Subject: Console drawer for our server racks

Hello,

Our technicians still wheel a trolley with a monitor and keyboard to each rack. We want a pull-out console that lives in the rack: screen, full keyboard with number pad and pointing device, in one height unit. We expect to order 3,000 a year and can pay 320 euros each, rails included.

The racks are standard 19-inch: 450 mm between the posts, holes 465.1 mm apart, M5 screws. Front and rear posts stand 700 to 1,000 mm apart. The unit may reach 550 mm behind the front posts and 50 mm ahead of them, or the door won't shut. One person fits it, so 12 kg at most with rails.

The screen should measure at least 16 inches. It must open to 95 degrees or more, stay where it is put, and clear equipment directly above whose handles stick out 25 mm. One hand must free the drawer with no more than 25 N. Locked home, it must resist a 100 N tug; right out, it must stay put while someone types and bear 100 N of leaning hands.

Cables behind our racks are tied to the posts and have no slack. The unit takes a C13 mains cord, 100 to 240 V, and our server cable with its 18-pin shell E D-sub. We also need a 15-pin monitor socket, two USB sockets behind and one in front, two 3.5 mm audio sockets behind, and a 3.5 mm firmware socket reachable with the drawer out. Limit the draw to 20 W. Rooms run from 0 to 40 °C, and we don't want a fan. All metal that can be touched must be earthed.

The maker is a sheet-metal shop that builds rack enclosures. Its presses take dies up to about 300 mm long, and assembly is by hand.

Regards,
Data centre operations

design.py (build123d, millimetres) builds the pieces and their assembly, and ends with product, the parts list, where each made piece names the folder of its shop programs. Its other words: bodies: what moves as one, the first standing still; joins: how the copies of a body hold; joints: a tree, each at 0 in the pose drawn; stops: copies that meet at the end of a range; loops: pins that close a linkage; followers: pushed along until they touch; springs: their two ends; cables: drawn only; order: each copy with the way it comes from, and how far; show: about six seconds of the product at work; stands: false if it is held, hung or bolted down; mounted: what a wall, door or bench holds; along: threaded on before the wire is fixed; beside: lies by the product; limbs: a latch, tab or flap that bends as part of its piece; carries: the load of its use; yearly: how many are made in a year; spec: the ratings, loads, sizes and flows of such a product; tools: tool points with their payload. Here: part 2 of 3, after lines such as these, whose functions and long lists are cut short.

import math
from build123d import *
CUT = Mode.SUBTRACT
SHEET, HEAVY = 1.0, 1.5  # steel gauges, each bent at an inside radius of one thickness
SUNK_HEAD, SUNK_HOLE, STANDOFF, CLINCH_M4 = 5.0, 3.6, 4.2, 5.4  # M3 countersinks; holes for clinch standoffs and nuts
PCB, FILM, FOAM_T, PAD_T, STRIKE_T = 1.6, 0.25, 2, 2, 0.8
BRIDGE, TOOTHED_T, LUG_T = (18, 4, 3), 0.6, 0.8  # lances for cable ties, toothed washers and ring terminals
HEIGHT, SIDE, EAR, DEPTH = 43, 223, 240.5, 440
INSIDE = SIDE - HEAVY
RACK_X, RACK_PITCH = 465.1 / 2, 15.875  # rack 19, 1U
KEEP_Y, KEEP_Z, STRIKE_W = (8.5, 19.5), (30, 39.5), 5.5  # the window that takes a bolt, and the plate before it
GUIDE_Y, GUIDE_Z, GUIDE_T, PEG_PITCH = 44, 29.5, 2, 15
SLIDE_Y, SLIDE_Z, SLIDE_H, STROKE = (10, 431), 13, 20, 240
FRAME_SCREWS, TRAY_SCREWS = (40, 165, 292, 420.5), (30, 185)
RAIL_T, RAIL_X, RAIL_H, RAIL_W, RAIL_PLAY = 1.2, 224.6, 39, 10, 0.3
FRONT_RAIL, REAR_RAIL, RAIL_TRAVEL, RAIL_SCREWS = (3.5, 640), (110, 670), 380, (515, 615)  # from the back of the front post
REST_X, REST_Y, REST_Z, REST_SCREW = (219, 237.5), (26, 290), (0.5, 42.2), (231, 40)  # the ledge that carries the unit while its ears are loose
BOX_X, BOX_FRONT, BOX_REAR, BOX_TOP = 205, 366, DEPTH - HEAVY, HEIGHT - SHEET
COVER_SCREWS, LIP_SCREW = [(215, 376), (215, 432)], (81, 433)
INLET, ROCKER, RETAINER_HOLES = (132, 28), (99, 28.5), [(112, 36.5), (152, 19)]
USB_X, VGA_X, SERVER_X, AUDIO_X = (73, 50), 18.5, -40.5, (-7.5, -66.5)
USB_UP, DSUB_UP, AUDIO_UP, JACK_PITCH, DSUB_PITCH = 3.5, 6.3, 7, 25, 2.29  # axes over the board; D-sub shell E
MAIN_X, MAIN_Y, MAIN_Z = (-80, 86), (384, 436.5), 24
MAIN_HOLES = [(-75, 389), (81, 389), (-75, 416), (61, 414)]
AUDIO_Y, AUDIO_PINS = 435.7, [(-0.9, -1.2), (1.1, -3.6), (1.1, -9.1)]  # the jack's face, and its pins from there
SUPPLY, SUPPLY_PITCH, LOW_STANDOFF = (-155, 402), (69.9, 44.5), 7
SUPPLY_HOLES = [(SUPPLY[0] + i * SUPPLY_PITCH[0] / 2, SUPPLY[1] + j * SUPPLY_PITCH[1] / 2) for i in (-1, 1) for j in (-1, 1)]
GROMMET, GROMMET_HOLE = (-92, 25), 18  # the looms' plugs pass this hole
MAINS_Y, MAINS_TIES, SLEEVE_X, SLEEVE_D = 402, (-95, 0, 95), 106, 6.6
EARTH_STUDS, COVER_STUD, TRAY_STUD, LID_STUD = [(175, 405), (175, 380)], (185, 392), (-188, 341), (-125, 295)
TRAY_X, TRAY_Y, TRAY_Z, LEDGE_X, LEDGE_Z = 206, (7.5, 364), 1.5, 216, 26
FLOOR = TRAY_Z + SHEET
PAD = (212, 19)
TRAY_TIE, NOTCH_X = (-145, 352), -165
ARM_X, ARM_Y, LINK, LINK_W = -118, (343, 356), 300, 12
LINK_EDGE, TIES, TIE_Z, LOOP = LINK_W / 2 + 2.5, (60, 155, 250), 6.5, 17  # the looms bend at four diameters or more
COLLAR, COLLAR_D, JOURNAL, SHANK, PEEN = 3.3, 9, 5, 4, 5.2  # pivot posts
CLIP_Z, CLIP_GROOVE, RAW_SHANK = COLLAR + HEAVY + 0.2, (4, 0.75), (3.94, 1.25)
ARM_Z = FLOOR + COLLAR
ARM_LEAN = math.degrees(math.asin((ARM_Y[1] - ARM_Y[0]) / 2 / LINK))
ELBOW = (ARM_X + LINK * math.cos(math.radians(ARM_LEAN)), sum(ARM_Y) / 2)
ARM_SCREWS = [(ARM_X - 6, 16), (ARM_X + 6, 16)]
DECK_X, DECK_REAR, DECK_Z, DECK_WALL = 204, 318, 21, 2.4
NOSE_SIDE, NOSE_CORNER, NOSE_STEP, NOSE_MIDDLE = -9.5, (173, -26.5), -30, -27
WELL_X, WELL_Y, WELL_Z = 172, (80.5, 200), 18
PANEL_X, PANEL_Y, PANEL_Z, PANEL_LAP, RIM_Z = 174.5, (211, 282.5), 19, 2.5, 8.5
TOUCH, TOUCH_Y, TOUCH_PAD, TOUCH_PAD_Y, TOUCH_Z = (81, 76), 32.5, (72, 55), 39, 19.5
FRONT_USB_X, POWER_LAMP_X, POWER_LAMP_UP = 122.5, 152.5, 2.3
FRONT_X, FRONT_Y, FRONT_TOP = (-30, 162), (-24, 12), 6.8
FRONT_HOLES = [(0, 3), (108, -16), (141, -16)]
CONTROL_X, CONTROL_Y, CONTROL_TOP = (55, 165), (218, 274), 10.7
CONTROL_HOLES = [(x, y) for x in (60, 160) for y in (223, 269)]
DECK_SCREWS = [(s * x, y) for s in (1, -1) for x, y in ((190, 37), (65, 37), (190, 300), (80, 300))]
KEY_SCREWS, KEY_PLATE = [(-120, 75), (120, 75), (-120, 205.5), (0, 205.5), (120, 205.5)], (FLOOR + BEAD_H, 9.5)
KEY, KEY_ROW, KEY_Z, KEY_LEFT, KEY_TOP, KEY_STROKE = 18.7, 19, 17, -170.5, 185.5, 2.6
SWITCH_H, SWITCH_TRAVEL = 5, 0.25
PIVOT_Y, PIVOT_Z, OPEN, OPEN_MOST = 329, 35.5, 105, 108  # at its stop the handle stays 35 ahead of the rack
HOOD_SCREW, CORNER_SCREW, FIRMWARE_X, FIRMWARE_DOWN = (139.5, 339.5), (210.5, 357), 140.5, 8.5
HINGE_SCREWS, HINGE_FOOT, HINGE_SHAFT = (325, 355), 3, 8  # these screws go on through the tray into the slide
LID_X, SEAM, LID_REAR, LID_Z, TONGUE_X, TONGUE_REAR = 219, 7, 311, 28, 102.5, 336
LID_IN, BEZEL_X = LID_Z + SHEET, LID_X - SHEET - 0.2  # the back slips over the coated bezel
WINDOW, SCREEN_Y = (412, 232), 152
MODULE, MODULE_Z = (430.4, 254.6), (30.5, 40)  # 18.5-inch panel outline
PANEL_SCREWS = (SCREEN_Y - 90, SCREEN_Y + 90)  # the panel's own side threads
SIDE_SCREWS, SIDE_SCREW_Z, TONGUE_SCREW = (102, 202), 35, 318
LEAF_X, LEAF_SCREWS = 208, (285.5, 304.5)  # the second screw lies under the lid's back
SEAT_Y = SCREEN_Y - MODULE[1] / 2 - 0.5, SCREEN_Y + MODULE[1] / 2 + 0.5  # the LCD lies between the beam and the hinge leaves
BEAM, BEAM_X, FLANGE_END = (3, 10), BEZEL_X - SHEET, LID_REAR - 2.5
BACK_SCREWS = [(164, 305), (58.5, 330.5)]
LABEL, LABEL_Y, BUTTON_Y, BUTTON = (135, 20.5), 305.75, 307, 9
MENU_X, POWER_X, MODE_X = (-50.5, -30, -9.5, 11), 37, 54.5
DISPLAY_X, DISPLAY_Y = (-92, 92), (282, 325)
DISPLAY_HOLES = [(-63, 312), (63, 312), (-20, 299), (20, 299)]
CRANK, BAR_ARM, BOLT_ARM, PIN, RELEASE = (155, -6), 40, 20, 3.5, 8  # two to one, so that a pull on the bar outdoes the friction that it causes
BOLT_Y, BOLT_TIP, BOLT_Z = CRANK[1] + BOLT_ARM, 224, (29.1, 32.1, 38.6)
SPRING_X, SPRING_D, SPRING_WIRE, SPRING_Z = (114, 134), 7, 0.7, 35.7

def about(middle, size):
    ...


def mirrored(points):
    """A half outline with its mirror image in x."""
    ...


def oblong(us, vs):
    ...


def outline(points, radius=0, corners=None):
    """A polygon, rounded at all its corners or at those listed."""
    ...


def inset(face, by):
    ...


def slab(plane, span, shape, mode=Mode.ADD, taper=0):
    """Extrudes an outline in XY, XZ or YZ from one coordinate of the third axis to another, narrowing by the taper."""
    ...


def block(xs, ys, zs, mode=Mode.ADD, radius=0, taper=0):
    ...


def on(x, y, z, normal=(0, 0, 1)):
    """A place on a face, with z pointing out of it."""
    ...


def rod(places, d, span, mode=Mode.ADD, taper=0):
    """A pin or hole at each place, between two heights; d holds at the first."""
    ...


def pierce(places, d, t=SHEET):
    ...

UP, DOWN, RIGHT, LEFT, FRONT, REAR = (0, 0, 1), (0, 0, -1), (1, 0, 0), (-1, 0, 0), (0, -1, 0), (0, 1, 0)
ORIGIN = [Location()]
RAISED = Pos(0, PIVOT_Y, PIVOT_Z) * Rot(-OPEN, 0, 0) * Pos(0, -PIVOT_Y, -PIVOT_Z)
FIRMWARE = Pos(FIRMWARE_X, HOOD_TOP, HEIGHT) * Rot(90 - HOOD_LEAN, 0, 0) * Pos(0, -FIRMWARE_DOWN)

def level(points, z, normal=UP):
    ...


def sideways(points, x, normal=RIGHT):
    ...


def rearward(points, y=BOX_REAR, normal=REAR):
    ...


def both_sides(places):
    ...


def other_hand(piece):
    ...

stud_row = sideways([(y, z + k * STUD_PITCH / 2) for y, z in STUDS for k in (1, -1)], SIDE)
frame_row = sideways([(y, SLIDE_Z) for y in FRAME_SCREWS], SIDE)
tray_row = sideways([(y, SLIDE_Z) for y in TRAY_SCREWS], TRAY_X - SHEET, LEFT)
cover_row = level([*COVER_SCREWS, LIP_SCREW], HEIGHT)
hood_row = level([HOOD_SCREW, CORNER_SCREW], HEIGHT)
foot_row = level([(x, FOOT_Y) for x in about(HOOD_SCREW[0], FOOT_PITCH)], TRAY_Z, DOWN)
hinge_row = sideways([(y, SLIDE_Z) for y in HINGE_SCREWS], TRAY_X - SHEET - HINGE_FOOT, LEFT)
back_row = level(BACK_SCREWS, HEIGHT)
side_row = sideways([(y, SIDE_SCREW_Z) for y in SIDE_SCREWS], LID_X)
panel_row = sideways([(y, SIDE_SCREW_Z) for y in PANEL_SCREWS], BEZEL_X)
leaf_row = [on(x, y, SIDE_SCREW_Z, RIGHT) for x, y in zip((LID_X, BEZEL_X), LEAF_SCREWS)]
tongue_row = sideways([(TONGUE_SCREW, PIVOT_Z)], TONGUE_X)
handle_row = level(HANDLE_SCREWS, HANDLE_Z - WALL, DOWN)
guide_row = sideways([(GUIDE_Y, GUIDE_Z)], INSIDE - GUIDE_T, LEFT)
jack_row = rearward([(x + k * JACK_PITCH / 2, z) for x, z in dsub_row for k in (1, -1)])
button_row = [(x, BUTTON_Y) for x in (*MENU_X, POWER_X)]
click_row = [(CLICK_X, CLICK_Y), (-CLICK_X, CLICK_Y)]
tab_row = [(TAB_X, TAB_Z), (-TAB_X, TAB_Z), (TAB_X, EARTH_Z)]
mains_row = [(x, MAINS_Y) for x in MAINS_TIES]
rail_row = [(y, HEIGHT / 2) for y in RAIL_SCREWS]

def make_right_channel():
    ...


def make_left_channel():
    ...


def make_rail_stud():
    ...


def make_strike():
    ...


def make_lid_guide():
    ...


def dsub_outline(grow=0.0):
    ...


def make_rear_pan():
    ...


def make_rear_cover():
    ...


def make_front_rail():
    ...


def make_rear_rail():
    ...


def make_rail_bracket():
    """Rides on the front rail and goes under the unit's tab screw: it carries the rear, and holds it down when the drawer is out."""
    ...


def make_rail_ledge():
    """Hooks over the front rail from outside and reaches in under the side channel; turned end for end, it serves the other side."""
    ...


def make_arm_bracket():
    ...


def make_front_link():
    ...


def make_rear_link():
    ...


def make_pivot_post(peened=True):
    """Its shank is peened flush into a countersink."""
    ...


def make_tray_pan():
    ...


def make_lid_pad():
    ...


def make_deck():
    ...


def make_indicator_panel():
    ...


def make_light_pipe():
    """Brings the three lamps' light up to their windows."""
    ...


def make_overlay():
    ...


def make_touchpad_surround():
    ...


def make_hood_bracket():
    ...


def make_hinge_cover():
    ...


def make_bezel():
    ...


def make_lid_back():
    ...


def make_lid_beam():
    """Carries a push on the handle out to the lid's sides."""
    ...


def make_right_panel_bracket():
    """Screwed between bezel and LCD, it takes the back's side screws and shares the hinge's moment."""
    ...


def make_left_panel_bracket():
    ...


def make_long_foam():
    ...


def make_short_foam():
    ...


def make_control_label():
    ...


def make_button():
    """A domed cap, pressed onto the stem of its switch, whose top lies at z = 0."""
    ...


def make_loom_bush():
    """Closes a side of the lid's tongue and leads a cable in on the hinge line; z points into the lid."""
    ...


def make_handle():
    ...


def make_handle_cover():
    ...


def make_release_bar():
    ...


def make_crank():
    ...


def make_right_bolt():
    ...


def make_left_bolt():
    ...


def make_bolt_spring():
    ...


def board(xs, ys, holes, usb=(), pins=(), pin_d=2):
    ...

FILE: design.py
def make_main_board():
    dsub_legs = [(place.position.X, BOX_REAR - 5.9) for place in jack_row]
    return board(MAIN_X, MAIN_Y, MAIN_HOLES + dsub_legs, [(x, BOX_REAR - 9.5) for x in USB_X], [(x + u, AUDIO_Y + v) for x in AUDIO_X for u, v in AUDIO_PINS])


def make_control_board():
    return board(CONTROL_X, CONTROL_Y, CONTROL_HOLES)


def make_front_board():
    return board(FRONT_X, FRONT_Y, FRONT_HOLES, [(FRONT_USB_X, NOSE_STEP + 11.3)])

def make_display_board():
    """It lies face down behind the bezel, so its own x is mirrored."""
    return board(DISPLAY_X, DISPLAY_Y, [(-x, y) for x, y in DISPLAY_HOLES], pins=[(x, BUTTON_Y) for x in about(-MODE_X, 8.2)], pin_d=1.5)


# ---------------------------------------------------------------- bought pieces

def cross_recess(top, size, deep):
    for xs, ys in ((about(0, size), about(0, 0.7)), (about(0, 0.7), about(0, size))):
        block(xs, ys, (top, top - deep), CUT)


def make_flat_screw(length, head=SUNK_HEAD):
    with BuildPart() as screw:
        rod(ORIGIN, head, (0, 1.5 - head / 2), taper=45)
        rod(ORIGIN, 3, (0, -length))
        cross_recess(0, 2.6, 0.9)
    return screw.part


def make_pan_screw(d, length, head, high):
    with BuildPart() as screw:
        rod(ORIGIN, head, (0, high))
        fillet(screw.edges().sort_by(Axis.Z)[-1], high / 2)
        rod(ORIGIN, d, (0, -length))
        cross_recess(high, d, high * 0.6)
    return screw.part


def make_rack_screw():
    """Holds a rail to the front post; its head is small enough to pass the ear."""
    with BuildPart() as screw:
        rod(ORIGIN, 8.5, (0, 5))
        rod(ORIGIN, 5, (0, -10))
        with BuildSketch(Plane.XY.offset(5)):
            RegularPolygon(2, 6, major_radius=False)
        extrude(amount=-2.5, mode=CUT)
    return screw.part


def make_sleeve(outer, bore, length):
    with BuildPart() as sleeve:
        rod(ORIGIN, outer, (0, length))
        if bore:
            rod(ORIGIN, bore, (0, length), CUT)
    return sleeve.part


def make_hexagon(flats, high, bore, shank=0.0):
    with BuildPart() as nut:
        with BuildSketch():
            RegularPolygon(flats / 2, 6, major_radius=False)
        extrude(amount=high)
        rod(ORIGIN, bore, (bool(shank), high), CUT)
        if shank:
            rod(ORIGIN, 2.85, (0, -shank))
    return nut.part


def make_clinch_nut(d, shank, body, high):
    with BuildPart() as nut:
        rod(ORIGIN, body, (0, high))
        rod(ORIGIN, shank, (0, -0.9))
        rod(ORIGIN, d, (-0.9, high), CUT)
    return nut.part


def make_cable_tie():
    """Through a link's flange, whose outside lies at y = 0, and round the loom."""
    loop = outline(oblong((-7.5, 1.1), (-0.5, 9.5)), 1.5)
    with BuildPart() as tie:
        slab(Plane.YZ, about(0, 2.5), loop)
        slab(Plane.YZ, about(0, 2.5), inset(loop, 1), CUT)
        block(about(0, 4.5), (-5, -1), (9, 12.5))
    return tie.part


def make_e_clip():
    with BuildPart() as clip:
        add(make_sleeve(9, 4, 0.7))
        slab(Plane.XY, (0, 0.7), [(0, -1.7), (1.2, -1.7), (5, -2.6), (5, 2.6), (1.2, 1.7), (0, 1.7)], CUT)
    return clip.part


def make_ring_terminal():
    with BuildPart() as terminal:
        add(make_sleeve(8, 4.3, LUG_T))
        block((3, 8), about(0, 3.4), (0, LUG_T))
        rod([on(7, 0, 1.7, RIGHT)], 3.4, (0, 7))
    return terminal.part


def make_grommet():
    with BuildPart() as grommet:
        rod([Pos(0, 0, 0), Pos(0, 0, -SHEET - 1.5)], GROMMET_HOLE + 3, (0, 1.5))
        fillet(grommet.edges(), 0.6)
        rod(ORIGIN, GROMMET_HOLE, (0, -SHEET))
        rod(ORIGIN, GROMMET_HOLE - 3, (2, -3), CUT)
    return grommet.part


SLIDE_T, SLIDE_THREAD = INSIDE - TRAY_X, 3.5


def make_slide_member(holes, release=False):
    """An outer or inner member: its back lies on x = 0 and its ball tracks reach toward +x."""
    with BuildPart() as member:
        block((0, 7), SLIDE_Y, about(0, SLIDE_H))
        fillet(member.edges().filter_by(Axis.Y).group_by(Axis.X)[0], 2)
        block((1.5, 6), SLIDE_Y, about(0, SLIDE_H - 2.4), CUT)
        block((6, 7), SLIDE_Y, about(0, SLIDE_H - 4.4), CUT)
        rod(sideways([(y, 0) for y in holes], 0), 5, (1.5, SLIDE_THREAD))
        pierce(sideways([(y, 0) for y in holes], 0, LEFT), 3, SLIDE_THREAD)
        if release:  # the lock's tab, which a finger reaches once the drawer is out
            slab(Plane.XY, (-4, 4), [(1.5, STROKE - 30), (5, STROKE - 25), (5, STROKE), (1.5, STROKE + 40)])
    return member.part


def make_slide_middle():
    run = (SLIDE_Y[0] + 1, SLIDE_Y[1] - 1)
    with BuildPart() as member:
        block(about(0, 2.4), run, about(0, 14.6))
        for z in (6.7, -6.7):
            block(about(0, 11), run, about(z, 1.2))
        rod([on(x, 0, z, REAR) for x in (3.6, -3.6) for z in (7.5, -7.5)], 2.5, run)
    return member.part


def make_hinge_body():
    x, axis = TRAY_X - SHEET, sideways([(PIVOT_Y, PIVOT_Z)], 0)
    with BuildPart() as body:
        rod(axis, 12, (x - 30, x))
        slab(Plane.YZ, (x - HINGE_FOOT, x), [(319.5, 5), (361, 5), (361, 21), (PIVOT_Y + 5.5, PIVOT_Z), (PIVOT_Y - 5.5, PIVOT_Z), (319.5, 21)])
        rod(axis, HINGE_SHAFT + 0.06, (x - 28, x), CUT)
        pierce(hinge_row, 3.2, HINGE_FOOT)
    return body.part


def make_hinge_leaf():
    """The arm that stands beside each hood."""
    side, web, top = BEZEL_X - SHEET, BEZEL_X - SHEET - HEAVY, MODULE_Z[1] - 0.1
    with BuildPart() as leaf:
        plan = oblong((FLANGE_END + 0.3, PIVOT_Y + 5.5), about(PIVOT_Z, 11))
        slab(Plane.YZ, (LEAF_X, side), outline(plan, 5.3, plan[1:3]))
        split(bisect_by=Plane((side, LID_REAR, 0), z_dir=(-6, -1, 0)))
        slab(Plane.XZ, (SEAT_Y[1], FLANGE_END + 0.3), [(LEAF_X, 30), (web, 30), (web, top - HEAVY), (web - HEAVY, top), (LEAF_X, top)])
        rod(sideways([(PIVOT_Y, PIVOT_Z)], 0), HINGE_SHAFT, (TRAY_X - SHEET - 27.9, LEAF_X))
        pierce(leaf_row, 3, LID_X - LEAF_X)
    return leaf.part


def make_lcd_frame():
    with BuildPart() as frame:
        block(about(0, MODULE[0]), about(SCREEN_Y, MODULE[1]), MODULE_Z, radius=1.5)
        chamfer(frame.faces().sort_by(Axis.Z)[-1].edges(), 1)
        block(about(0, WINDOW[0] + 5), about(SCREEN_Y, WINDOW[1] + 5), (MODULE_Z[0], MODULE_Z[0] + 2), CUT)
        pierce(both_sides(panel_row), 3, 6)
    return frame.part


def make_lcd_glass():
    with BuildPart() as glass:
        block(about(0, WINDOW[0] + 2), about(SCREEN_Y, WINDOW[1] + 2), (MODULE_Z[0], MODULE_Z[0] + 2))
    return glass.part

def key_rows():
    """Each key's left, right, front and rear edge."""
    right, pad, rows = KEY_LEFT + 284, KEY_LEFT + 285, [KEY_TOP - KEY_ROW * k for k in range(6)]
    layout = [(KEY_LEFT, KEY_TOP + 13.5, 13.5, [16.7] * 17),
              (KEY_LEFT, rows[0], KEY_ROW, [24, *[18.6] * 13, 18.2]),
              (KEY_LEFT, rows[1], KEY_ROW, [33.5, *[KEY] * 12, 26]),
              (KEY_LEFT, rows[2], KEY_ROW, [38.5, *[KEY] * 12]),
              (KEY_LEFT, rows[3], KEY_ROW, [29, *[KEY] * 12, 30.6]),
              (KEY_LEFT, rows[4], KEY_ROW, [19] * 5), (SPACE[1], rows[4], KEY_ROW, [KEY] * 4),
              *[(right - 57.6, rows[4] - 13.5 * k, 13.5, [19.2] * 3) for k in range(2)],
              *[(pad, KEY_TOP + 13.5 - 19.5 * k, 19.5, [KEY] * 3 if k < 5 else [KEY, 2 * KEY]) for k in range(6)]]
    keys = [((x + sum(widths[:k]), x + sum(widths[:k + 1])), (y - deep, y)) for x, y, deep, widths in layout for k in range(len(widths))]
    return keys + [((right - 21, right - 0.1), (rows[3], rows[1]))]  # the Enter key's leg


SPACE = (KEY_LEFT + 95, KEY_LEFT + 151.5)
SPACE_Y = (KEY_TOP - 5 * KEY_ROW, KEY_TOP - 4 * KEY_ROW)


def key_cap(xs, ys):
    with BuildPart() as cap:
        block((xs[0] + 0.4, xs[1] - 0.4), (ys[0] + 0.4, ys[1] - 0.4), (KEY_Z, DECK_Z), radius=2.2, taper=20)
    return cap.part


def make_keyboard():
    with BuildPart() as keyboard:
        block((-176, 176), (71, 209.5), KEY_PLATE, radius=2)
        block((0.4 - WELL_X, WELL_X - 0.4), (WELL_Y[0] + 0.4, WELL_Y[1] - 0.4), (KEY_PLATE[1], KEY_Z))
        block(SPACE, SPACE_Y, (KEY_Z - KEY_STROKE, KEY_Z), CUT)
        pierce(level(KEY_SCREWS, KEY_PLATE[1]), 3.3, 3)
        add([key_cap(*key) for key in key_rows()])
    return keyboard.part


def make_touchpad():
    with BuildPart() as pad:
        block(about(0, TOUCH_PAD[0]), about(TOUCH_PAD_Y, TOUCH_PAD[1]), (WELL_Z, TOUCH_Z), radius=3)
    return pad.part


def make_switch_body():
    with BuildPart() as body:
        block(about(0, 6), about(0, 6), (0, 3.5))
        for y in (2.25, -2.25):
            block(about(0, 9), about(y, 0.7), (0, 0.3))
        rod(ORIGIN, 3.7, (2.7 - SWITCH_TRAVEL, 3.5), CUT)
    return body.part


def make_switch_stem():
    with BuildPart() as stem:
        rod(ORIGIN, 3.5, (2.7, SWITCH_H))
    return stem.part


def make_mode_switch():
    with BuildPart() as body:
        block(about(0, 8.6), about(0, 4.3), (0, 4.7))
        block(about(0, 4), about(0, 2.2), (2, 4.7), CUT)
    return body.part

def make_mode_lever():
    with BuildPart() as lever:
        block(about(1, 2), about(0, 2), (2, 8.7))
    return lever.part


def make_usb_socket():
    """USB type A; its mouth lies at y = 0 and faces +y."""
    with BuildPart() as socket:
        block(about(0, 13.3), (-14, 0), (0, USB_UP + 3))
        block(about(0, 14.5), (-0.4, 0), about(USB_UP, 7))
        block(about(0, 12.5), (-9, 0), about(USB_UP, 5.1), CUT)
        block(about(0, 11), (-9, -0.6), (USB_UP + 0.3, USB_UP + 2.1))
    return socket.part


def make_dsub_shell():
    """D-sub shell E; the flange's face lies at y = 0."""
    with BuildPart() as shell:
        block(about(0, 30.8), (-12, 0), (0, 2 * DSUB_UP))
        slab(Plane.XZ, (0, 6), Pos(0, DSUB_UP) * dsub_outline())
        slab(Plane.XZ, (0, 6), Pos(0, DSUB_UP) * dsub_outline(-0.5), CUT)
        pierce(rearward([(k * JACK_PITCH / 2, DSUB_UP) for k in (1, -1)], 0), 2.85, 6)
    return shell.part


def dsub_pins(per_row):
    """The contacts' x from the middle of the shell, in the top, middle and bottom row."""
    return [[(k - (per_row - 1) / 2) * DSUB_PITCH + shift for k in range(per_row)] for shift in (0.27, -0.88, 0.27)]


def make_dsub_insert(per_row):
    with BuildPart() as insert:
        slab(Plane.XZ, (0, 6), Pos(0, DSUB_UP) * dsub_outline(-0.48))
        pierce(rearward([(x, DSUB_UP + up) for up, row in zip((2, 0, -2), dsub_pins(per_row)) for x in row], 6), 1.1, 5)
    return insert.part


def make_audio_jack():
    with BuildPart() as jack:
        block((-4.9, 3.3), (-14, 0), (0, 12.3))
        rod(rearward([(0, AUDIO_UP)], 0), 6, (0, 4))
        rod(rearward([(0, AUDIO_UP)], 0), 3.6, (-12, 4), CUT)
    return jack.part


def make_firmware_jack():
    with BuildPart() as jack:
        block(about(0, 9), about(0, 8), (-SHEET - 13, -SHEET))
        rod(ORIGIN, 6, (-SHEET, 1.8))
        rod(ORIGIN, 3.6, (-13, 1.8), CUT)
    return jack.part


def make_power_lamp():
    with BuildPart() as lamp:
        rod([on(0, 0, POWER_LAMP_UP, FRONT)], 3, (0, 3.4))
        fillet(lamp.edges().sort_by(Axis.Y)[0], 1.3)
        block(about(0, 4.6), (0, 6), (0, 2 * POWER_LAMP_UP))
    return lamp.part


INLET_TABS = [(-7, -2), (7, -2), (0, 2)]


def make_inlet():
    """IEC C14; the flange seats on z = 0."""
    with BuildPart() as inlet:
        block(about(0, 31), about(0, 24), (0, 3), radius=2)
        block(about(0, 27.1), about(0, 19.6), (0, -16), radius=2.3)
        slab(Plane.XY, (3, -13.5), mirrored([(12.15, -8.15), (12.15, 3.3), (7.3, 8.15)]), CUT)
        for x, y in INLET_TABS:
            block(about(x, 2), about(y, 4), (-13.5, 1.5 if y > 0 else -1.5))
            block(about(x, 0.8), about(y, 6.3), (-16, -24))
        for s in (1, -1):
            slab(Plane.XZ, (-4, 4), [(s * 13.25, -SHEET - 0.1), (s * 14.4, -SHEET - 0.1), (s * 13.25, -8)])
    return inlet.part


def make_rocker_housing():
    with BuildPart() as housing:
        block(about(0, 15), about(0, 21), (0, 2), radius=1)
        block(about(0, 12.7), about(0, 18.9), (0, -12.5))
        block(about(0, 11.3), about(0, 16.9), (2, -4.6), CUT)
        for s in (1, -1):
            block((s * 6.2, s * 7.5), about(0, 19), (2, 5))  # guards
            slab(Plane.YZ, (-3, 3), [(s * 9.4, -SHEET - 0.05), (s * 10.1, -SHEET - 0.3), (s * 9.4, -8)])
        for y in (0, -7):
            block(about(0, 4.8), about(y, 0.8), (-12.5, -20))
    return housing.part


def make_rocker():
    with BuildPart() as rocker:
        slab(Plane.YZ, (-5.6, 5.6), [(0, 1.3), (7.8, 2.7), (7.8, -2), (-7.8, -2), (-7.8, 2.7)])
    return rocker.part


def make_supply_board():
    return board(about(SUPPLY[0], 76.2), about(SUPPLY[1], 50.8), SUPPLY_HOLES)


def make_supply_parts():
    with BuildPart() as parts:
        block(about(7.6, 21), about(2, 26), (0, 23.4))  # transformer
        block(about(-20.5, 10), about(-10, 12), (0, 16))  # mains filter
        rod([Pos(-12, 10)], 13, (0, 22))
        rod([Pos(23.6, 8.6), Pos(23.6, -8.6)], 8.4, (0, 17))
        for s in (1, -1):
            block(about(s * 34.6, 6), about(0, 12), (0, 9))  # plugs
    return parts.part


# ---------------------------------------------------------------- assembly

def raised(places):
    return [RAISED * p for p in places]


display_face = LID_Z + LOW_STANDOFF
switch_places = raised(level(button_row, display_face, DOWN)) + level(click_row, FRONT_TOP)
post_places = [Pos(ARM_X, ARM_Y[0], FLOOR), Pos(*ELBOW, ARM_Z + SHEET), Pos(ARM_X, ARM_Y[1], ARM_Z + SHEET), *raised(both_sides(level([CRANK], LID_IN)))]
stud_places = [*level(EARTH_STUDS, 0), on(*TRAY_STUD, TRAY_Z)]
weld_places = [on(*COVER_STUD, BOX_TOP, DOWN), RAISED * on(*LID_STUD, LID_IN)]
earth_places = [p * Pos(0, 0, SHEET) for p in stud_places] + weld_places
lug_places = [p * Rot(0, 0, turn) for p, turn in zip(earth_places, (180, 180, 0, 180, 0))]
tie_places = [Pos(x, y + 3.2, z + BRIDGE[2] - SHEET - 0.5) for x, y, z in [(*TRAY_TIE, FLOOR), *[(*at, SHEET) for at in mains_row]]]
SLEEVE_Z = SHEET + BRIDGE[2] + SLEEVE_D / 2
rail_places = [Pos(-EAR - (HEIGHT + 3) * k, 120, EAR) * Rot(0, 90, 0) for k in (1, 2)]
socket_place = lambda x, y=BOX_REAR - SHEET: Pos(x, y, MAIN_Z + PCB)
foam_x, foam_y = (WINDOW[0] + 9) / 2, (WINDOW[1] + 10) / 2
POSE = {"lid": RAISED, "front link": Pos(ARM_X, ARM_Y[0], ARM_Z) * Rot(0, 0, ARM_LEAN), "rear link": Pos(ARM_X, ARM_Y[1], ARM_Z + SHEET + COLLAR) * Rot(0, 0, -ARM_LEAN)}

AT = {  # the places of pieces that have several copies
    "Rail stud": both_sides(stud_row),
    "Strike": both_sides(sideways([(KEEP_Y[0] - STRIKE_W / 2, 35)], INSIDE, LEFT)),
    "Lid guide": [Location(Plane((s * INSIDE, GUIDE_Y, GUIDE_Z), x_dir=(0, -s, 0), z_dir=(-s, 0, 0))) for s in (1, -1)],
    "Guide screw": both_sides(guide_row),
    "Slide outer": [Pos(s * INSIDE, 0, SLIDE_Z) * Rot(0, 90 + 90 * s, 0) for s in (1, -1)],
    "Slide middle": [Pos(s * (TRAY_X + SLIDE_T / 2), 0, SLIDE_Z) for s in (1, -1)],
    "Slide inner": [Pos(s * TRAY_X, 0, SLIDE_Z) * Rot(0, 90 - 90 * s, 0) for s in (1, -1)],
    "Frame screw": both_sides(frame_row),
    "Tray screw": both_sides(tray_row),
    "Cover screw": both_sides(cover_row),
    "Tab washer": rearward(tab_row, DEPTH),  # their teeth bond the channels to the pan
    "Tab screw": rearward(tab_row, DEPTH + TOOTHED_T),
    "Tab nut": rearward(tab_row, BOX_REAR - SHEET, FRONT),
    "Pan nut": both_sides(level([LIP_SCREW], BOX_TOP - SHEET, DOWN)) + rearward(ARM_SCREWS, BOX_FRONT + SHEET),
    "Earth stud": stud_places,
    "Weld stud": weld_places,
    "Earth terminal": lug_places,  # each on a land that is masked from the coat
    "Earth washer": [p * Pos(0, 0, LUG_T) for p in earth_places],
    "Earth nut": [p * Pos(0, 0, LUG_T + TOOTHED_T) for p in earth_places],
    "Supply standoff": level(SUPPLY_HOLES, 0),
    "Supply screw": level(SUPPLY_HOLES, LOW_STANDOFF + PCB),
    "Main standoff": level(MAIN_HOLES, 0),
    "Main screw": level(MAIN_HOLES, MAIN_Z + PCB),
    "USB socket": [*[socket_place(x, BOX_REAR + 0.8) for x in USB_X], Pos(FRONT_USB_X, NOSE_STEP + 1, FRONT_TOP) * Rot(0, 0, 180)],
    "Audio jack": [socket_place(x, AUDIO_Y) for x in AUDIO_X],
    "Jack screw": jack_row,
    "Arm screw": rearward(ARM_SCREWS, BOX_FRONT - SHEET, FRONT),
    "Pivot post": post_places,
    "Wave washer": [p * Pos(0, 0, COLLAR + SHEET) for p in post_places[:3]],
    "Cable tie": [POSE[body] * Pos(x, s * LINK_EDGE, TIE_Z) * Rot(0, 0, 90 - 90 * s) for body, s in (("front link", -1), ("rear link", 1)) for x in TIES] + tie_places,
    "Post clip": [p * Pos(0, 0, CLIP_Z) for p in post_places],
    "Lid pad": both_sides(level([PAD], LEDGE_Z)),
    "Corner standoff": both_sides(level([CORNER_SCREW], LEDGE_Z - SHEET)),
    "Deck screw": level(DECK_SCREWS, TRAY_Z, DOWN),
    "Keyboard screw": level(KEY_SCREWS, KEY_PLATE[0], DOWN),
    "Front screw": level(FRONT_HOLES, FRONT_TOP - PCB, DOWN),
    "Control screw": level(CONTROL_HOLES, CONTROL_TOP - PCB, DOWN),
    "Foot screw": both_sides(foot_row),
    "Hood bracket": [Pos(s * HOOD_SCREW[0], 0) for s in (1, -1)],
    "Hinge screw": both_sides(hinge_row),
    "Hood screw": both_sides(hood_row),
    "Tact switch": switch_places,
    "Switch stem": switch_places,
    "Menu button": [p * Pos(0, 0, SWITCH_H) for p in switch_places[:4]],
    "Back standoff": raised(both_sides(level(BACK_SCREWS, LID_IN))),
    "Display standoff": raised(level(DISPLAY_HOLES, LID_Z)),
    "Display screw": raised(level(DISPLAY_HOLES, display_face + PCB)),
    "Long foam": raised([Pos(0, SCREEN_Y + s * foam_y, LID_IN) for s in (1, -1)]),
    "Short foam": raised([Pos(s * foam_x, SCREEN_Y, LID_IN) * Rot(0, 0, 90) for s in (1, -1)]),
    "Loom bush": raised(both_sides([on(TONGUE_X - SHEET, PIVOT_Y, PIVOT_Z, LEFT)])),
    "Crank": raised([Pos(*CRANK, LID_IN + COLLAR), Pos(-CRANK[0], CRANK[1], LID_IN + COLLAR + HEAVY) * Rot(0, 180, 0)]),
    "Bolt spring": raised(both_sides(sideways([(BOLT_Y, SPRING_Z)], SPRING_X[0]))),
    "Handle screw": raised(both_sides(handle_row)),
    "Back screw": raised(both_sides(back_row)),
    "Panel screw": raised(both_sides(panel_row)),
    "Side screw": raised(both_sides(side_row)),
    "Leaf screw": raised(both_sides(leaf_row[:1])),
    "Inner leaf screw": raised(both_sides(leaf_row[1:])),
    "Tongue screw": raised(both_sides(tongue_row)),
    "Front rail": rail_places,
    "Rear rail": rail_places,
    "Rail bracket": rail_places,
    "Rail ledge": rail_places,
    "Ledge screw": [p * on(*REST_SCREW, REST_Z[1]) for p in rail_places],
    "Rack screw": [p * on(RACK_X, FRONT_RAIL[0], HEIGHT / 2, FRONT) for p in rail_places],
    "Rail nut": [p * nut for p in rail_places for nut in sideways(rail_row, RAIL_X, LEFT)],
    "Rail screw": [p * screw for p in rail_places for screw in sideways(rail_row, RAIL_X + 2 * RAIL_T)],
}


def placed(name, piece):
    return [place * piece for place in AT[name]]


if __name__ == "__main__":
    flat_screw, leaf_screw, plastic_screw = make_flat_screw(4), make_flat_screw(8), make_flat_screw(10)
    m3_screw, m4_screw, tapping_screw = make_pan_screw(3, 5, 5.6, 2.4), make_pan_screw(4, 8, 8, 3.1), make_pan_screw(2.9, 9.5, 5.5, 2.4)
    low_standoff, button, dsub_shell = make_sleeve(STANDOFF, 3, LOW_STANDOFF), make_button(), make_dsub_shell()
    hinge_body, hinge_leaf = make_hinge_body(), make_hinge_leaf()
    frame_screw, m4_nut, toothed_washer = make_flat_screw(5), make_clinch_nut(4, CLINCH_M4, 7.9, 2), make_sleeve(8, 4.3, TOOTHED_T)
    rear_face = lambda x, z: Location(Plane((x, BOX_REAR, z), x_dir=LEFT, z_dir=REAR))
    mode_place = RAISED * on(MODE_X, BUTTON_Y, display_face, DOWN)
    assembly = Compound(children=[
        Location() * make_right_channel(),  # Right channel-1
        Location() * make_left_channel(),  # Left channel-1
        *placed("Rail stud", make_rail_stud()),  # Rail stud
        *placed("Strike", make_strike()),  # Strike
        *placed("Lid guide", make_lid_guide()),  # Lid guide
        *placed("Guide screw", flat_screw),  # Guide screw
        *placed("Slide outer", make_slide_member(FRAME_SCREWS)),  # Slide outer
        *placed("Slide middle", make_slide_middle()),  # Slide middle
        *placed("Slide inner", make_slide_member(TRAY_SCREWS + HINGE_SCREWS, release=True)),  # Slide inner
        *placed("Frame screw", frame_screw),  # Frame screw
        *placed("Tray screw", flat_screw),  # Tray screw
        Location() * make_rear_pan(),  # Rear pan-1
        Location() * make_rear_cover(),  # Rear cover-1
        *placed("Cover screw", flat_screw),  # Cover screw
        *placed("Tab screw", m4_screw),  # Tab screw
        *placed("Tab washer", toothed_washer),  # Tab washer
        *placed("Tab nut", m4_nut),  # Tab nut
        *placed("Pan nut", make_clinch_nut(3, STANDOFF, 6.3, 1.5)),  # Pan nut
        rear_face(*INLET) * make_inlet(),  # Mains inlet-1
        rear_face(*ROCKER) * make_rocker_housing(),  # Power switch-1
        rear_face(*ROCKER) * Pos(0, 0, 1) * Rot(-10, 0, 0) * make_rocker(),  # Rocker-1
        *placed("Earth stud", make_sleeve(4, 0, 10)),  # Earth stud
        *placed("Weld stud", make_sleeve(4, 0, 8)),  # Weld stud
        *placed("Earth washer", toothed_washer),  # Earth washer
        *placed("Earth terminal", make_ring_terminal()),  # Earth terminal
        *placed("Earth nut", make_hexagon(7, 3.2, 4)),  # Earth nut

        on(-SLEEVE_X, MAINS_Y, SLEEVE_Z, RIGHT) * make_sleeve(SLEEVE_D, SLEEVE_D - 1, 2 * SLEEVE_X),  # Mains sleeve-1
        on(GROMMET[0], BOX_FRONT, GROMMET[1], FRONT) * make_grommet(),  # Grommet-1
        *placed("Supply standoff", low_standoff),  # Supply standoff
        Pos(0, 0, LOW_STANDOFF) * make_supply_board(),  # Power supply-1
        Pos(*SUPPLY, LOW_STANDOFF + PCB) * make_supply_parts(),  # Power supply parts-1
        *placed("Supply screw", m3_screw),  # Supply screw
        *placed("Main standoff", make_sleeve(STANDOFF, 3, MAIN_Z)),  # Main standoff
        Pos(0, 0, MAIN_Z) * make_main_board(),  # Main board-1
        *placed("Main screw", m3_screw),  # Main screw
        *placed("USB socket", make_usb_socket()),  # USB socket
        *placed("Audio jack", make_audio_jack()),  # Audio jack
        socket_place(VGA_X) * dsub_shell,  # VGA socket-1
        socket_place(VGA_X) * make_dsub_insert(5),  # VGA insert-1
        socket_place(SERVER_X) * dsub_shell,  # Server socket-1
        socket_place(SERVER_X) * make_dsub_insert(6),  # Server insert-1
        *placed("Jack screw", make_hexagon(4.75, 4.8, 2.85, 5)),  # Jack screw
        Location() * make_arm_bracket(),  # Arm bracket-1
        *placed("Arm screw", flat_screw),  # Arm screw
        POSE["front link"] * make_front_link(),  # Front link-1
        POSE["rear link"] * make_rear_link(),  # Rear link-1
        *placed("Pivot post", make_pivot_post()),  # Pivot post
        *placed("Wave washer", make_sleeve(10, 5.3, 0.5)),  # Wave washer
        *placed("Cable tie", make_cable_tie()),  # Cable tie
        *placed("Post clip", make_e_clip()),  # Post clip
        Location() * make_tray_pan(),  # Tray pan-1
        *placed("Lid pad", make_lid_pad()),  # Lid pad
        *placed("Corner standoff", make_sleeve(STANDOFF, 3, BOX_TOP - LEDGE_Z + SHEET)),  # Corner standoff
        Location() * make_deck(),  # Deck-1
        *placed("Deck screw", plastic_screw),  # Deck screw
        Location() * make_keyboard(),  # Keyboard-1
        Location() * key_cap(SPACE, SPACE_Y),  # Space bar-1
        *placed("Keyboard screw", tapping_screw),  # Keyboard screw
        Location() * make_touchpad(),  # Touchpad-1
        Location() * make_touchpad_surround(),  # Touchpad surround-1
        Pos(0, 0, FRONT_TOP - PCB) * make_front_board(),  # Front board-1
        Pos(POWER_LAMP_X, FRONT_Y[0], FRONT_TOP) * make_power_lamp(),  # Power lamp-1
        *placed("Front screw", tapping_screw),  # Front screw
        Location() * make_indicator_panel(),  # Indicator panel-1
        Location() * make_light_pipe(),  # Light pipe-1
        Pos(0, 0, PANEL_Z - FILM) * make_overlay(),  # Overlay-1
        Pos(0, 0, CONTROL_TOP - PCB) * make_control_board(),  # Control board-1
        *placed("Control screw", make_pan_screw(3, 8, 5.6, 2.4)),  # Control screw
        *placed("Hood bracket", make_hood_bracket()),  # Hood bracket

        *placed("Foot screw", flat_screw),  # Foot screw
        Location() * hinge_body,  # Right hinge body-1
        Location() * other_hand(hinge_body),  # Left hinge body-1
        RAISED * hinge_leaf,  # Right hinge leaf-1
        RAISED * other_hand(hinge_leaf),  # Left hinge leaf-1
        *placed("Hinge screw", make_pan_screw(3, 8, 5.6, 2.4)),  # Hinge screw
        Location() * make_hinge_cover(),  # Hinge cover-1
        *placed("Hood screw", flat_screw),  # Hood screw
        FIRMWARE * make_firmware_jack(),  # Firmware jack-1
        FIRMWARE * make_sleeve(8, 6, 1.5),  # Jack nut-1
        RAISED * make_bezel(),  # Bezel-1
        RAISED * make_lid_beam(),  # Lid beam-1
        RAISED * Pos(0, 0, LID_Z - FILM) * make_control_label(),  # Control label-1
        *placed("Back standoff", make_sleeve(5, 3, BOX_TOP - LID_IN)),  # Back standoff
        *placed("Display standoff", low_standoff),  # Display standoff
        RAISED * Pos(0, 0, display_face + PCB) * Rot(0, 180, 0) * make_display_board(),  # Display board-1
        *placed("Display screw", m3_screw),  # Display screw
        *placed("Tact switch", make_switch_body()),  # Tact switch
        *placed("Switch stem", make_switch_stem()),  # Switch stem
        *placed("Menu button", button),  # Menu button
        switch_places[4] * Pos(0, 0, SWITCH_H) * button,  # Power button-1
        mode_place * make_mode_switch(),  # Mode switch-1
        mode_place * make_mode_lever(),  # Mode lever-1
        *placed("Long foam", make_long_foam()),  # Long foam
        *placed("Short foam", make_short_foam()),  # Short foam
        RAISED * make_lcd_frame(),  # LCD module-1
        RAISED * make_lcd_glass(),  # LCD screen-1
        *placed("Panel screw", frame_screw),  # Panel screw
        RAISED * make_right_panel_bracket(),  # Right panel bracket-1
        RAISED * make_left_panel_bracket(),  # Left panel bracket-1
        *placed("Loom bush", make_loom_bush()),  # Loom bush
        RAISED * make_release_bar(),  # Release bar-1
        *placed("Crank", make_crank()),  # Crank
        RAISED * make_right_bolt(),  # Right bolt-1
        RAISED * make_left_bolt(),  # Left bolt-1
        *placed("Bolt spring", make_bolt_spring()),  # Bolt spring
        RAISED * make_handle(),  # Handle-1
        RAISED * make_handle_cover(),  # Handle cover-1
        *placed("Handle screw", make_flat_screw(12)),  # Handle screw
        RAISED * make_lid_back(),  # Lid back-1
        *placed("Back screw", flat_screw),  # Back screw
        *placed("Side screw", make_flat_screw(3.5)),  # Side screw
        *placed("Leaf screw", leaf_screw),  # Leaf screw
        *placed("Inner leaf screw", leaf_screw),  # Inner leaf screw
        *placed("Tongue screw", plastic_screw),  # Tongue screw
        *placed("Front rail", make_front_rail()),  # Front rail
        *placed("Rear rail", make_rear_rail()),  # Rear rail
        *placed("Rail bracket", make_rail_bracket()),  # Rail bracket
        *placed("Rail nut", m4_nut),  # Rail nut
        *placed("Rail screw", m4_screw),  # Rail screw
        *placed("Rail ledge", make_rail_ledge()),  # Rail ledge
        *placed("Ledge screw", flat_screw),  # Ledge screw
        *placed("Rack screw", make_rack_screw()),  # Rack screw
    ])


# ---------------------------------------------------------------- product

def every(*names):
    return [f"{name}-{k + 1}" for name in names for k in range(len(AT.get(name, [0])))]


def made(material, finish, *names):
    return {name: {"folder": name.lower().replace(" ", "_"), "material": material, "finish": finish} for name in names}


def bought(what, finish, *names, **more):
    return {name: {"bought": what, "finish": finish, **more} for name in names}


def thread(d, pitch, start, end, male=False):
    return {"male": male, "d": d, "pitch": pitch, "from": list(start), "to": list(end)}


def put(names, way, travel):
    return {"put": every(*names.split(", ")), "from": list(way), "travel": travel}


def earth(k):
    """Steps that fasten a ring terminal on its stud."""
    return [{"put": [f"Earth {name}-{k}"], "from": list(Plane(earth_places[k - 1]).z_dir), "travel": 45} for name in ("terminal", "washer", "nut")]


def drive(name, travel=15, out=1):
    """Steps that put the copies in along their own axes."""
    ways = {}
    for copy, place in zip(every(name), AT[name]):
        ways.setdefault(tuple(round(out * v, 5) + 0 for v in Plane(place).z_dir), []).append(copy)
    return [{"put": copies, "from": list(way), "travel": travel} for way, copies in ways.items()]


def fit(group, way, travel):
    return {"put": [f"@{group}"], "from": list(way), "travel": travel}


def in_lid(x, y, z):
    return list((RAISED * Pos(x, y, z)).position)


def hinge(name, base, moves, at, axis, **more):
    return {"name": name, "type": "hinge", "on": base, "moves": moves, "at": list(at), "axis": list(axis), **more}


def slide(name, base, moves, at, axis, travel, **more):
    return {"name": name, "type": "slide", "on": base, "moves": moves, "at": list(at), "axis": list(axis), "range": [0, travel], **more}


def joined(how, base, *names):
    return [[copy, base, how] for copy in every(*names)]


def run(body, *points):
    """A cable's way over one body; a point is x, y, z and the way it heads there."""
    places = [POSE.get(body, Location()) * on(*point) for point in points]
    return [[body, list(place.position), list(Plane(place).z_dir)] for place in places]


def cable(d, colour, *runs):
    return {"d": d, "finish": f"{colour} plastic", "through": sum(runs, [])}


BEHIND, ALONG = Plane(RAISED).z_dir, -Plane(RAISED).y_dir  # out of the lid's back, and toward its handle
BLACK, PLASTIC, ZINC = "#26272a paint", "#2b2c2f plastic", "zinc steel"
SLIDE = "three-member ball slide 20 x 421, travel 480, 25 kg, with lock-out (300 N) and release tab"
HINGE = "torque hinge, arm type, 5 N m closing and 3 N m opening, with stop at 108 degrees"  # its friction ends 3 degrees from shut, so the lid seats itself
LCD, KEYBOARD = "LCD module 18.5 inch, 1366 x 768, 5 V, LED backlight 32 V 165 mA, 8 W, four M3 side threads", "keyboard module, 105 membrane keys, 2.6 stroke"
SUPPLY_NAME = "open frame power supply 100 to 240 V to 12 V, 2.5 A, 30 W, with fuse"
TACT, MODE = "tactile switch 6 x 6 x 5, surface mount, 1.6 N", "slide switch OS102011MS2Q, two positions, upright"
ROCKER_NAME = "snap-in mains rocker switch, single pole, 250 V 6 A"
BUTTONS = {"exit": "Menu button-1", "down": "Menu button-2", "up": "Menu button-3", "menu": "Menu button-4", "panel power": "Power button-1"}
member_threads = lambda holes: [thread(3, 0.5, (0, y, 0), (SLIDE_THREAD, y, 0)) for y in holes]
shank = lambda pitch, length, start=1: {"material": "steel", "threads": [thread(3, pitch, (0, 0, -start), (0, 0, -length), True)]}
dsub_threads = [thread(2.85, 0.635, (k * JACK_PITCH / 2, 0, DSUB_UP), (k * JACK_PITCH / 2, -6, DSUB_UP)) for k in (1, -1)]

pieces = {
    **made("steel DC01", BLACK, "Right channel", "Left channel", "Rear pan", "Rear cover", "Tray pan", "Hinge cover", "Bezel", "Lid back", "Hood bracket", "Arm bracket", "Front link", "Rear link",
           "Front rail", "Rear rail", "Rail bracket", "Rail ledge"),
    **made("steel DC01", ZINC, "Right panel bracket", "Left panel bracket", "Crank"),
    **made("mild steel S235", BLACK, "Lid beam"),
    **made("stainless steel 304", "stainless steel", "Strike"),
    **made("cold-heading steel C10C", "blackened steel", "Rail stud"),
    **made("cold-heading steel C10C", ZINC, "Pivot post"),
    **made("PC-ABS V0", PLASTIC, "Deck", "Indicator panel", "Handle", "Handle cover", "Loom bush"),
    **made("PC", "clear", "Light pipe"),
    **made("acetal (POM)", "black plastic", "Release bar", "Lid guide"),
    **made("ABS", "#c4c7cc paint", "Touchpad surround"),
    **made("ABS", "#55585c plastic", "Menu button"),
    "Power button": {"folder": "menu_button", "material": "ABS", "finish": "white plastic"},
    **made("zinc", "nickel", "Right bolt", "Left bolt"),
    **made("spring steel", "steel", "Bolt spring"),
    **made("PET", "#d9dce1 plastic", "Overlay", "Control label"),
    **made("rubber", "black rubber", "Lid pad"),
    **made("foam", "black foam", "Long foam", "Short foam"),
    **made("FR4", "green circuit board", "Main board", "Control board", "Front board", "Display board"),
    **bought("countersunk chassis screw M3 x 4, head 5, with locking patch", "nickel", "Guide screw", "Tray screw", "Cover screw", "Arm screw", "Foot screw", "Hood screw", "Back screw", "Ledge screw", **shank(0.5, 4)),
    **bought("countersunk chassis screw M3 x 3.5, head 5, with locking patch", "nickel", "Side screw", **shank(0.5, 3.5)),  # they end 0.3 short of the LCD
    **bought("countersunk chassis screw M3 x 5, head 5, with locking patch", "nickel", "Frame screw", "Panel screw", **shank(0.5, 5)),
    **bought("countersunk chassis screw M3 x 8, head 5, class 8.8, with locking patch", "nickel", "Leaf screw", "Inner leaf screw", **shank(0.5, 8)),
    **bought("pan screw M3 x 8, class 8.8, with locking patch", ZINC, "Hinge screw", **shank(0.5, 8, 0)),
    **bought("countersunk thread-forming screw for plastics 3 x 10, head 5", "nickel", "Deck screw", "Tongue screw", **shank(-1.1, 10)),
    **bought("countersunk thread-forming screw for plastics 3 x 12, head 5", "nickel", "Handle screw", **shank(-1.1, 12)),
    **bought("pan thread-forming screw for plastics 3 x 8", ZINC, "Control screw", **shank(-1.1, 8, 0)),
    **bought("ISO7045 M3x5", ZINC, "Supply screw", "Main screw", "Display screw"),
    **bought("ISO7045 M4x8", ZINC, "Tab screw", "Rail screw"),
    **bought("socket head screw M5 x 10, head 8.5", ZINC, "Rack screw", material="steel", threads=[thread(5, 0.8, (0, 0, 0), (0, 0, -10), True)]),
    **bought("TAPPING 2.9x9.5", ZINC, "Keyboard screw", "Front screw"),
    **bought("CLINCH M3", ZINC, "Pan nut"),
    **bought("CLINCH M4", ZINC, "Tab nut", "Rail nut"),
    **bought("DIN137 M5", "blackened steel", "Wave washer"),
    **bought("cable tie 2.5 x 100", "black plastic", "Cable tie", material="PA6"),
    **bought("STANDOFF M3x7", ZINC, "Supply standoff", "Display standoff"),
    **bought("STANDOFF M3x24", ZINC, "Main standoff"),
    **bought("STANDOFF M3x17", "blackened steel", "Corner standoff"),
    **bought("tapped weld stud 5 x 13, M3", "steel", "Back standoff", material="steel", threads=[thread(3, 0.5, (0, 0, BOX_TOP - LID_IN), (0, 0, 5))]),
    **bought("STUD M4x10", ZINC, "Earth stud"),
    **bought("weld stud M4 x 8, ISO 13918 PT", "copper", "Weld stud", material="steel", threads=[thread(4, 0.7, (0, 0, 1), (0, 0, 8), True)]),
    **bought("ISO4032 M4", ZINC, "Earth nut"),
    **bought("toothed lock washer DIN 6798 A 4.3", ZINC, "Earth washer", "Tab washer", material="spring steel"),
    **bought("DIN6799 4", "blackened steel", "Post clip"),
    **bought("ring terminal 1.5 mm2, M4", "tin", "Earth terminal", material="copper"),
    **bought("PVC insulating sleeve, bore 5.6, wall 0.5, 600 V, VW-1", "black plastic", "Mains sleeve", material="PVC"),
    **bought("rubber grommet for an 18 mm hole, bore 15, 1 mm panel", "black rubber", "Grommet", material="rubber"),
    **bought(SLIDE, ZINC, "Slide outer", material="steel", grams=140, threads=member_threads(FRAME_SCREWS)),
    **bought(SLIDE, ZINC, "Slide middle", material="steel", grams=170),
    **bought(SLIDE, ZINC, "Slide inner", material="steel", grams=140, threads=member_threads(TRAY_SCREWS + HINGE_SCREWS)),
    **bought(HINGE, "blackened steel", "Right hinge body", "Left hinge body", material="steel", grams=42),
    **{f"{hand} hinge leaf": {"bought": HINGE, "finish": BLACK, "material": "steel", "grams": 44,
                              "threads": [thread(3, 0.5, (s * (BEZEL_X - SHEET - HEAVY), y, SIDE_SCREW_Z), (s * LEAF_X, y, SIDE_SCREW_Z)) for y in LEAF_SCREWS]} for hand, s in (("Right", 1), ("Left", -1))},
    **bought(LCD, "steel", "LCD module", material="steel", grams=1000,
             threads=[thread(3, 0.5, (s * MODULE[0] / 2, y, SIDE_SCREW_Z), (s * (BEZEL_X - 6), y, SIDE_SCREW_Z)) for s in (1, -1) for y in PANEL_SCREWS]),
    **bought(LCD, "#17181b plastic", "LCD screen", material="glass", grams=350),
    **bought(KEYBOARD, "#36373a plastic", "Keyboard", material="ABS", grams=330),
    **bought(KEYBOARD, "#36373a plastic", "Space bar", material="ABS", grams=2),
    **bought("capacitive touchpad module 72 x 55, 5 V", PLASTIC, "Touchpad", material="FR4", grams=10),
    **bought(SUPPLY_NAME, "green circuit board", "Power supply", material="circuit board", grams=14),
    **bought(SUPPLY_NAME, "yellow tape", "Power supply parts", material="ferrite and copper wire", grams=55),
    **bought("IEC appliance inlet C14, 10 A, snap-in, 1 mm panel", "black plastic", "Mains inlet", material="PA6", grams=11),
    **bought(ROCKER_NAME, "black plastic", "Power switch", "Rocker", material="PA6", grams=2),
    **bought("USB type A socket, right angle", "nickel", "USB socket", material="brass", grams=2),
    **bought("audio jack socket 3.5 mm, stereo, right angle, SJ1-3533NG", "#b9dfae plastic", "Audio jack", material="PA6", grams=1.5),
    **bought("D-sub socket, shell E, 15 pins, right angle", "nickel", "VGA socket", material="steel", grams=7, threads=dsub_threads),
    **bought("D-sub socket, shell E, 15 pins, right angle", "#2f55b5 plastic", "VGA insert", material="PBT", grams=1),
    **bought("D-sub socket, shell E, 18 pins, right angle", "nickel", "Server socket", material="steel", grams=7, threads=dsub_threads),
    **bought("D-sub socket, shell E, 18 pins, right angle", "#4cc3a0 plastic", "Server insert", material="PBT", grams=1),
    **bought("D-sub jack screw 4-40", "nickel", "Jack screw", material="brass", threads=[thread(2.85, 0.635, (0, 0, 0), (0, 0, -5), True)]),
    **bought("panel jack socket 3.5 mm, M6 neck", "black plastic", "Firmware jack", material="PA6", grams=2, threads=[thread(6, 0.5, (0, 0, -SHEET), (0, 0, 1.8), True)]),
    **bought("slotted ring nut M6 x 0.5", "blackened steel", "Jack nut", material="brass", threads=[thread(6, 0.5, (0, 0, 0), (0, 0, 1.5))]),
    **bought(TACT, "black plastic", "Tact switch", "Switch stem", material="PA6", grams=0.15),
    **bought(MODE, "black plastic", "Mode switch", "Mode lever", material="PA6"),
    **bought("green LED 3 mm in a right-angle holder, 10 mA", "#1d3a26 plastic", "Power lamp", material="PA6", grams=0.3),
}
pieces["Pivot post"]["set"] = True

order = [
    {"group": "deck", "steps": [
        put("Deck", UP, 10), put("Keyboard, Space bar", DOWN, 30), *drive("Keyboard screw"),
        {"group": "front", "steps": [put("Front board", UP, 10), {"put": ["USB socket-3"], "from": UP, "travel": 10}, put("Power lamp", UP, 10),
                                     {"put": ["Tact switch-6", "Switch stem-6", "Tact switch-7", "Switch stem-7"], "from": UP, "travel": 10}]},
        {"put": ["@front"], "path": [[0, 5, 0], [0, 0, -20]]}, *drive("Front screw"),
        put("Touchpad", UP, 10), put("Touchpad surround", UP, 15),
        {"group": "panel", "steps": [put("Indicator panel", UP, 10), put("Overlay", UP, 10), put("Light pipe", DOWN, 10), put("Control board", DOWN, 10), *drive("Control screw")]},
        fit("panel", UP, 20)]},
    {"group": "lid", "steps": [
        put("Bezel", BEHIND, 10), put("Lid beam", BEHIND, 15), *drive("Back standoff"), *drive("Display standoff", out=-1), put("Control label", -BEHIND, 10),
        {"put": ["Weld stud-2"], "from": list(BEHIND), "travel": 10}, *earth(5), put("Long foam, Short foam", BEHIND, 20),
        put("LCD module, LCD screen", BEHIND, 20), put("Right panel bracket, Left panel bracket", BEHIND, 20), *drive("Panel screw"),
        {"put": ["Pivot post-4", "Pivot post-5"], "from": list(BEHIND), "travel": 10},
        {"group": "display", "steps": [put("Display board", BEHIND, 10), {"put": every("Tact switch")[:5] + every("Switch stem")[:5], "from": list(-BEHIND), "travel": 10},
                                       put("Mode switch, Mode lever", -BEHIND, 10), put("Menu button, Power button", -BEHIND, 10)]},
        fit("display", BEHIND, 25), *drive("Display screw"),  # the panel's leads are plugged in before the board is turned over
        put("Release bar, Right bolt, Left bolt", BEHIND, 15), put("Crank", BEHIND, 15),
        {"put": ["Post clip-4", "Post clip-5"], "from": LEFT, "travel": 10}, put("Bolt spring", BEHIND, 15),
        put("Handle", BEHIND, 25), put("Handle cover", -BEHIND, 10), *drive("Handle screw")]},
    {"group": "back", "steps": [put("Lid back", BEHIND, 10), put("Loom bush", -BEHIND, 20), *drive("Tongue screw")]},
    {"group": "drawer", "steps": [
        put("Tray pan", UP, 10), {"put": ["Pivot post-1"], "from": UP, "travel": 10}, *drive("Corner standoff", 25, -1), put("Lid pad", UP, 10),
        {"put": ["Earth stud-3"], "from": DOWN, "travel": 15}, *earth(3),
        *[{"put": [f"Slide {member}-{k}" for member in ("outer", "middle", "inner")], "from": way, "travel": 25} for k, way in ((1, RIGHT), (2, LEFT))],
        *drive("Tray screw"), fit("deck", UP, 40), *drive("Deck screw"),
        put("Right hinge body, Right hinge leaf, Left hinge body, Left hinge leaf", UP, 40), *drive("Hinge screw", 40),
        put("Hood bracket", UP, 45), *drive("Foot screw"),
        {"group": "front link", "steps": [put("Front link", UP, 10), {"put": ["Pivot post-2"], "from": UP, "travel": 10}]},
        {"put": ["@front link"], "path": [[0, 0, 5], [0, 40, 0]]}, {"put": ["Wave washer-1"], "from": UP, "travel": 10}, {"put": ["Post clip-1"], "from": LEFT, "travel": 12}]},

    {"group": "box", "steps": [
        put("Rear pan", UP, 10), *drive("Tab nut", 8), *drive("Pan nut", 8), *drive("Supply standoff", 30, -1), *drive("Main standoff", 30, -1),
        {"put": every("Earth stud")[:2], "from": DOWN, "travel": 15}, *earth(1), *earth(2), put("Mains sleeve", UP, 45), {"put": every("Cable tie")[7:], "in_place": "tied"},
        put("Grommet", FRONT, 10), put("Mains inlet", REAR, 30), put("Power switch, Rocker", REAR, 25),
        put("Power supply, Power supply parts", UP, 40), *drive("Supply screw"),
        {"group": "main", "steps": [put("Main board", UP, 10), {"put": every("USB socket")[:2] + every("Audio jack"), "from": UP, "travel": 10},
                                    put("VGA socket, VGA insert, Server socket, Server insert", UP, 10)]},
        {"put": ["@main"], "path": [[0, -8.5, 0], [0, 0, 3], [0, -4, 0], [0, 0, 30]]}, *drive("Main screw"), *drive("Jack screw"),
        {"group": "arm foot", "steps": [put("Arm bracket", UP, 10), {"put": ["Pivot post-3"], "from": UP, "travel": 10}]},
        fit("arm foot", FRONT, 20), *drive("Arm screw"),
        put("Rear link", UP, 10), {"put": ["Wave washer-3"], "from": UP, "travel": 10}, {"put": ["Post clip-3"], "from": LEFT, "travel": 12}]},
    *[{"group": hand, "steps": [put(f"{hand} channel", UP, 10), {"put": every("Rail stud")[10 * k:10 * k + 10], "from": out, "travel": 10},
                                *[{"put": [f"{name}-{k + 1}"], "from": inward, "travel": 10} for name in ("Strike", "Lid guide", "Guide screw")]]}
      for k, (hand, out, inward) in enumerate((("Right", RIGHT, LEFT), ("Left", LEFT, RIGHT)))],
    {"group": "hood", "steps": [put("Hinge cover", UP, 10), put("Firmware jack", -Plane(FIRMWARE).z_dir, 15), put("Jack nut", Plane(FIRMWARE).z_dir, 10)]},
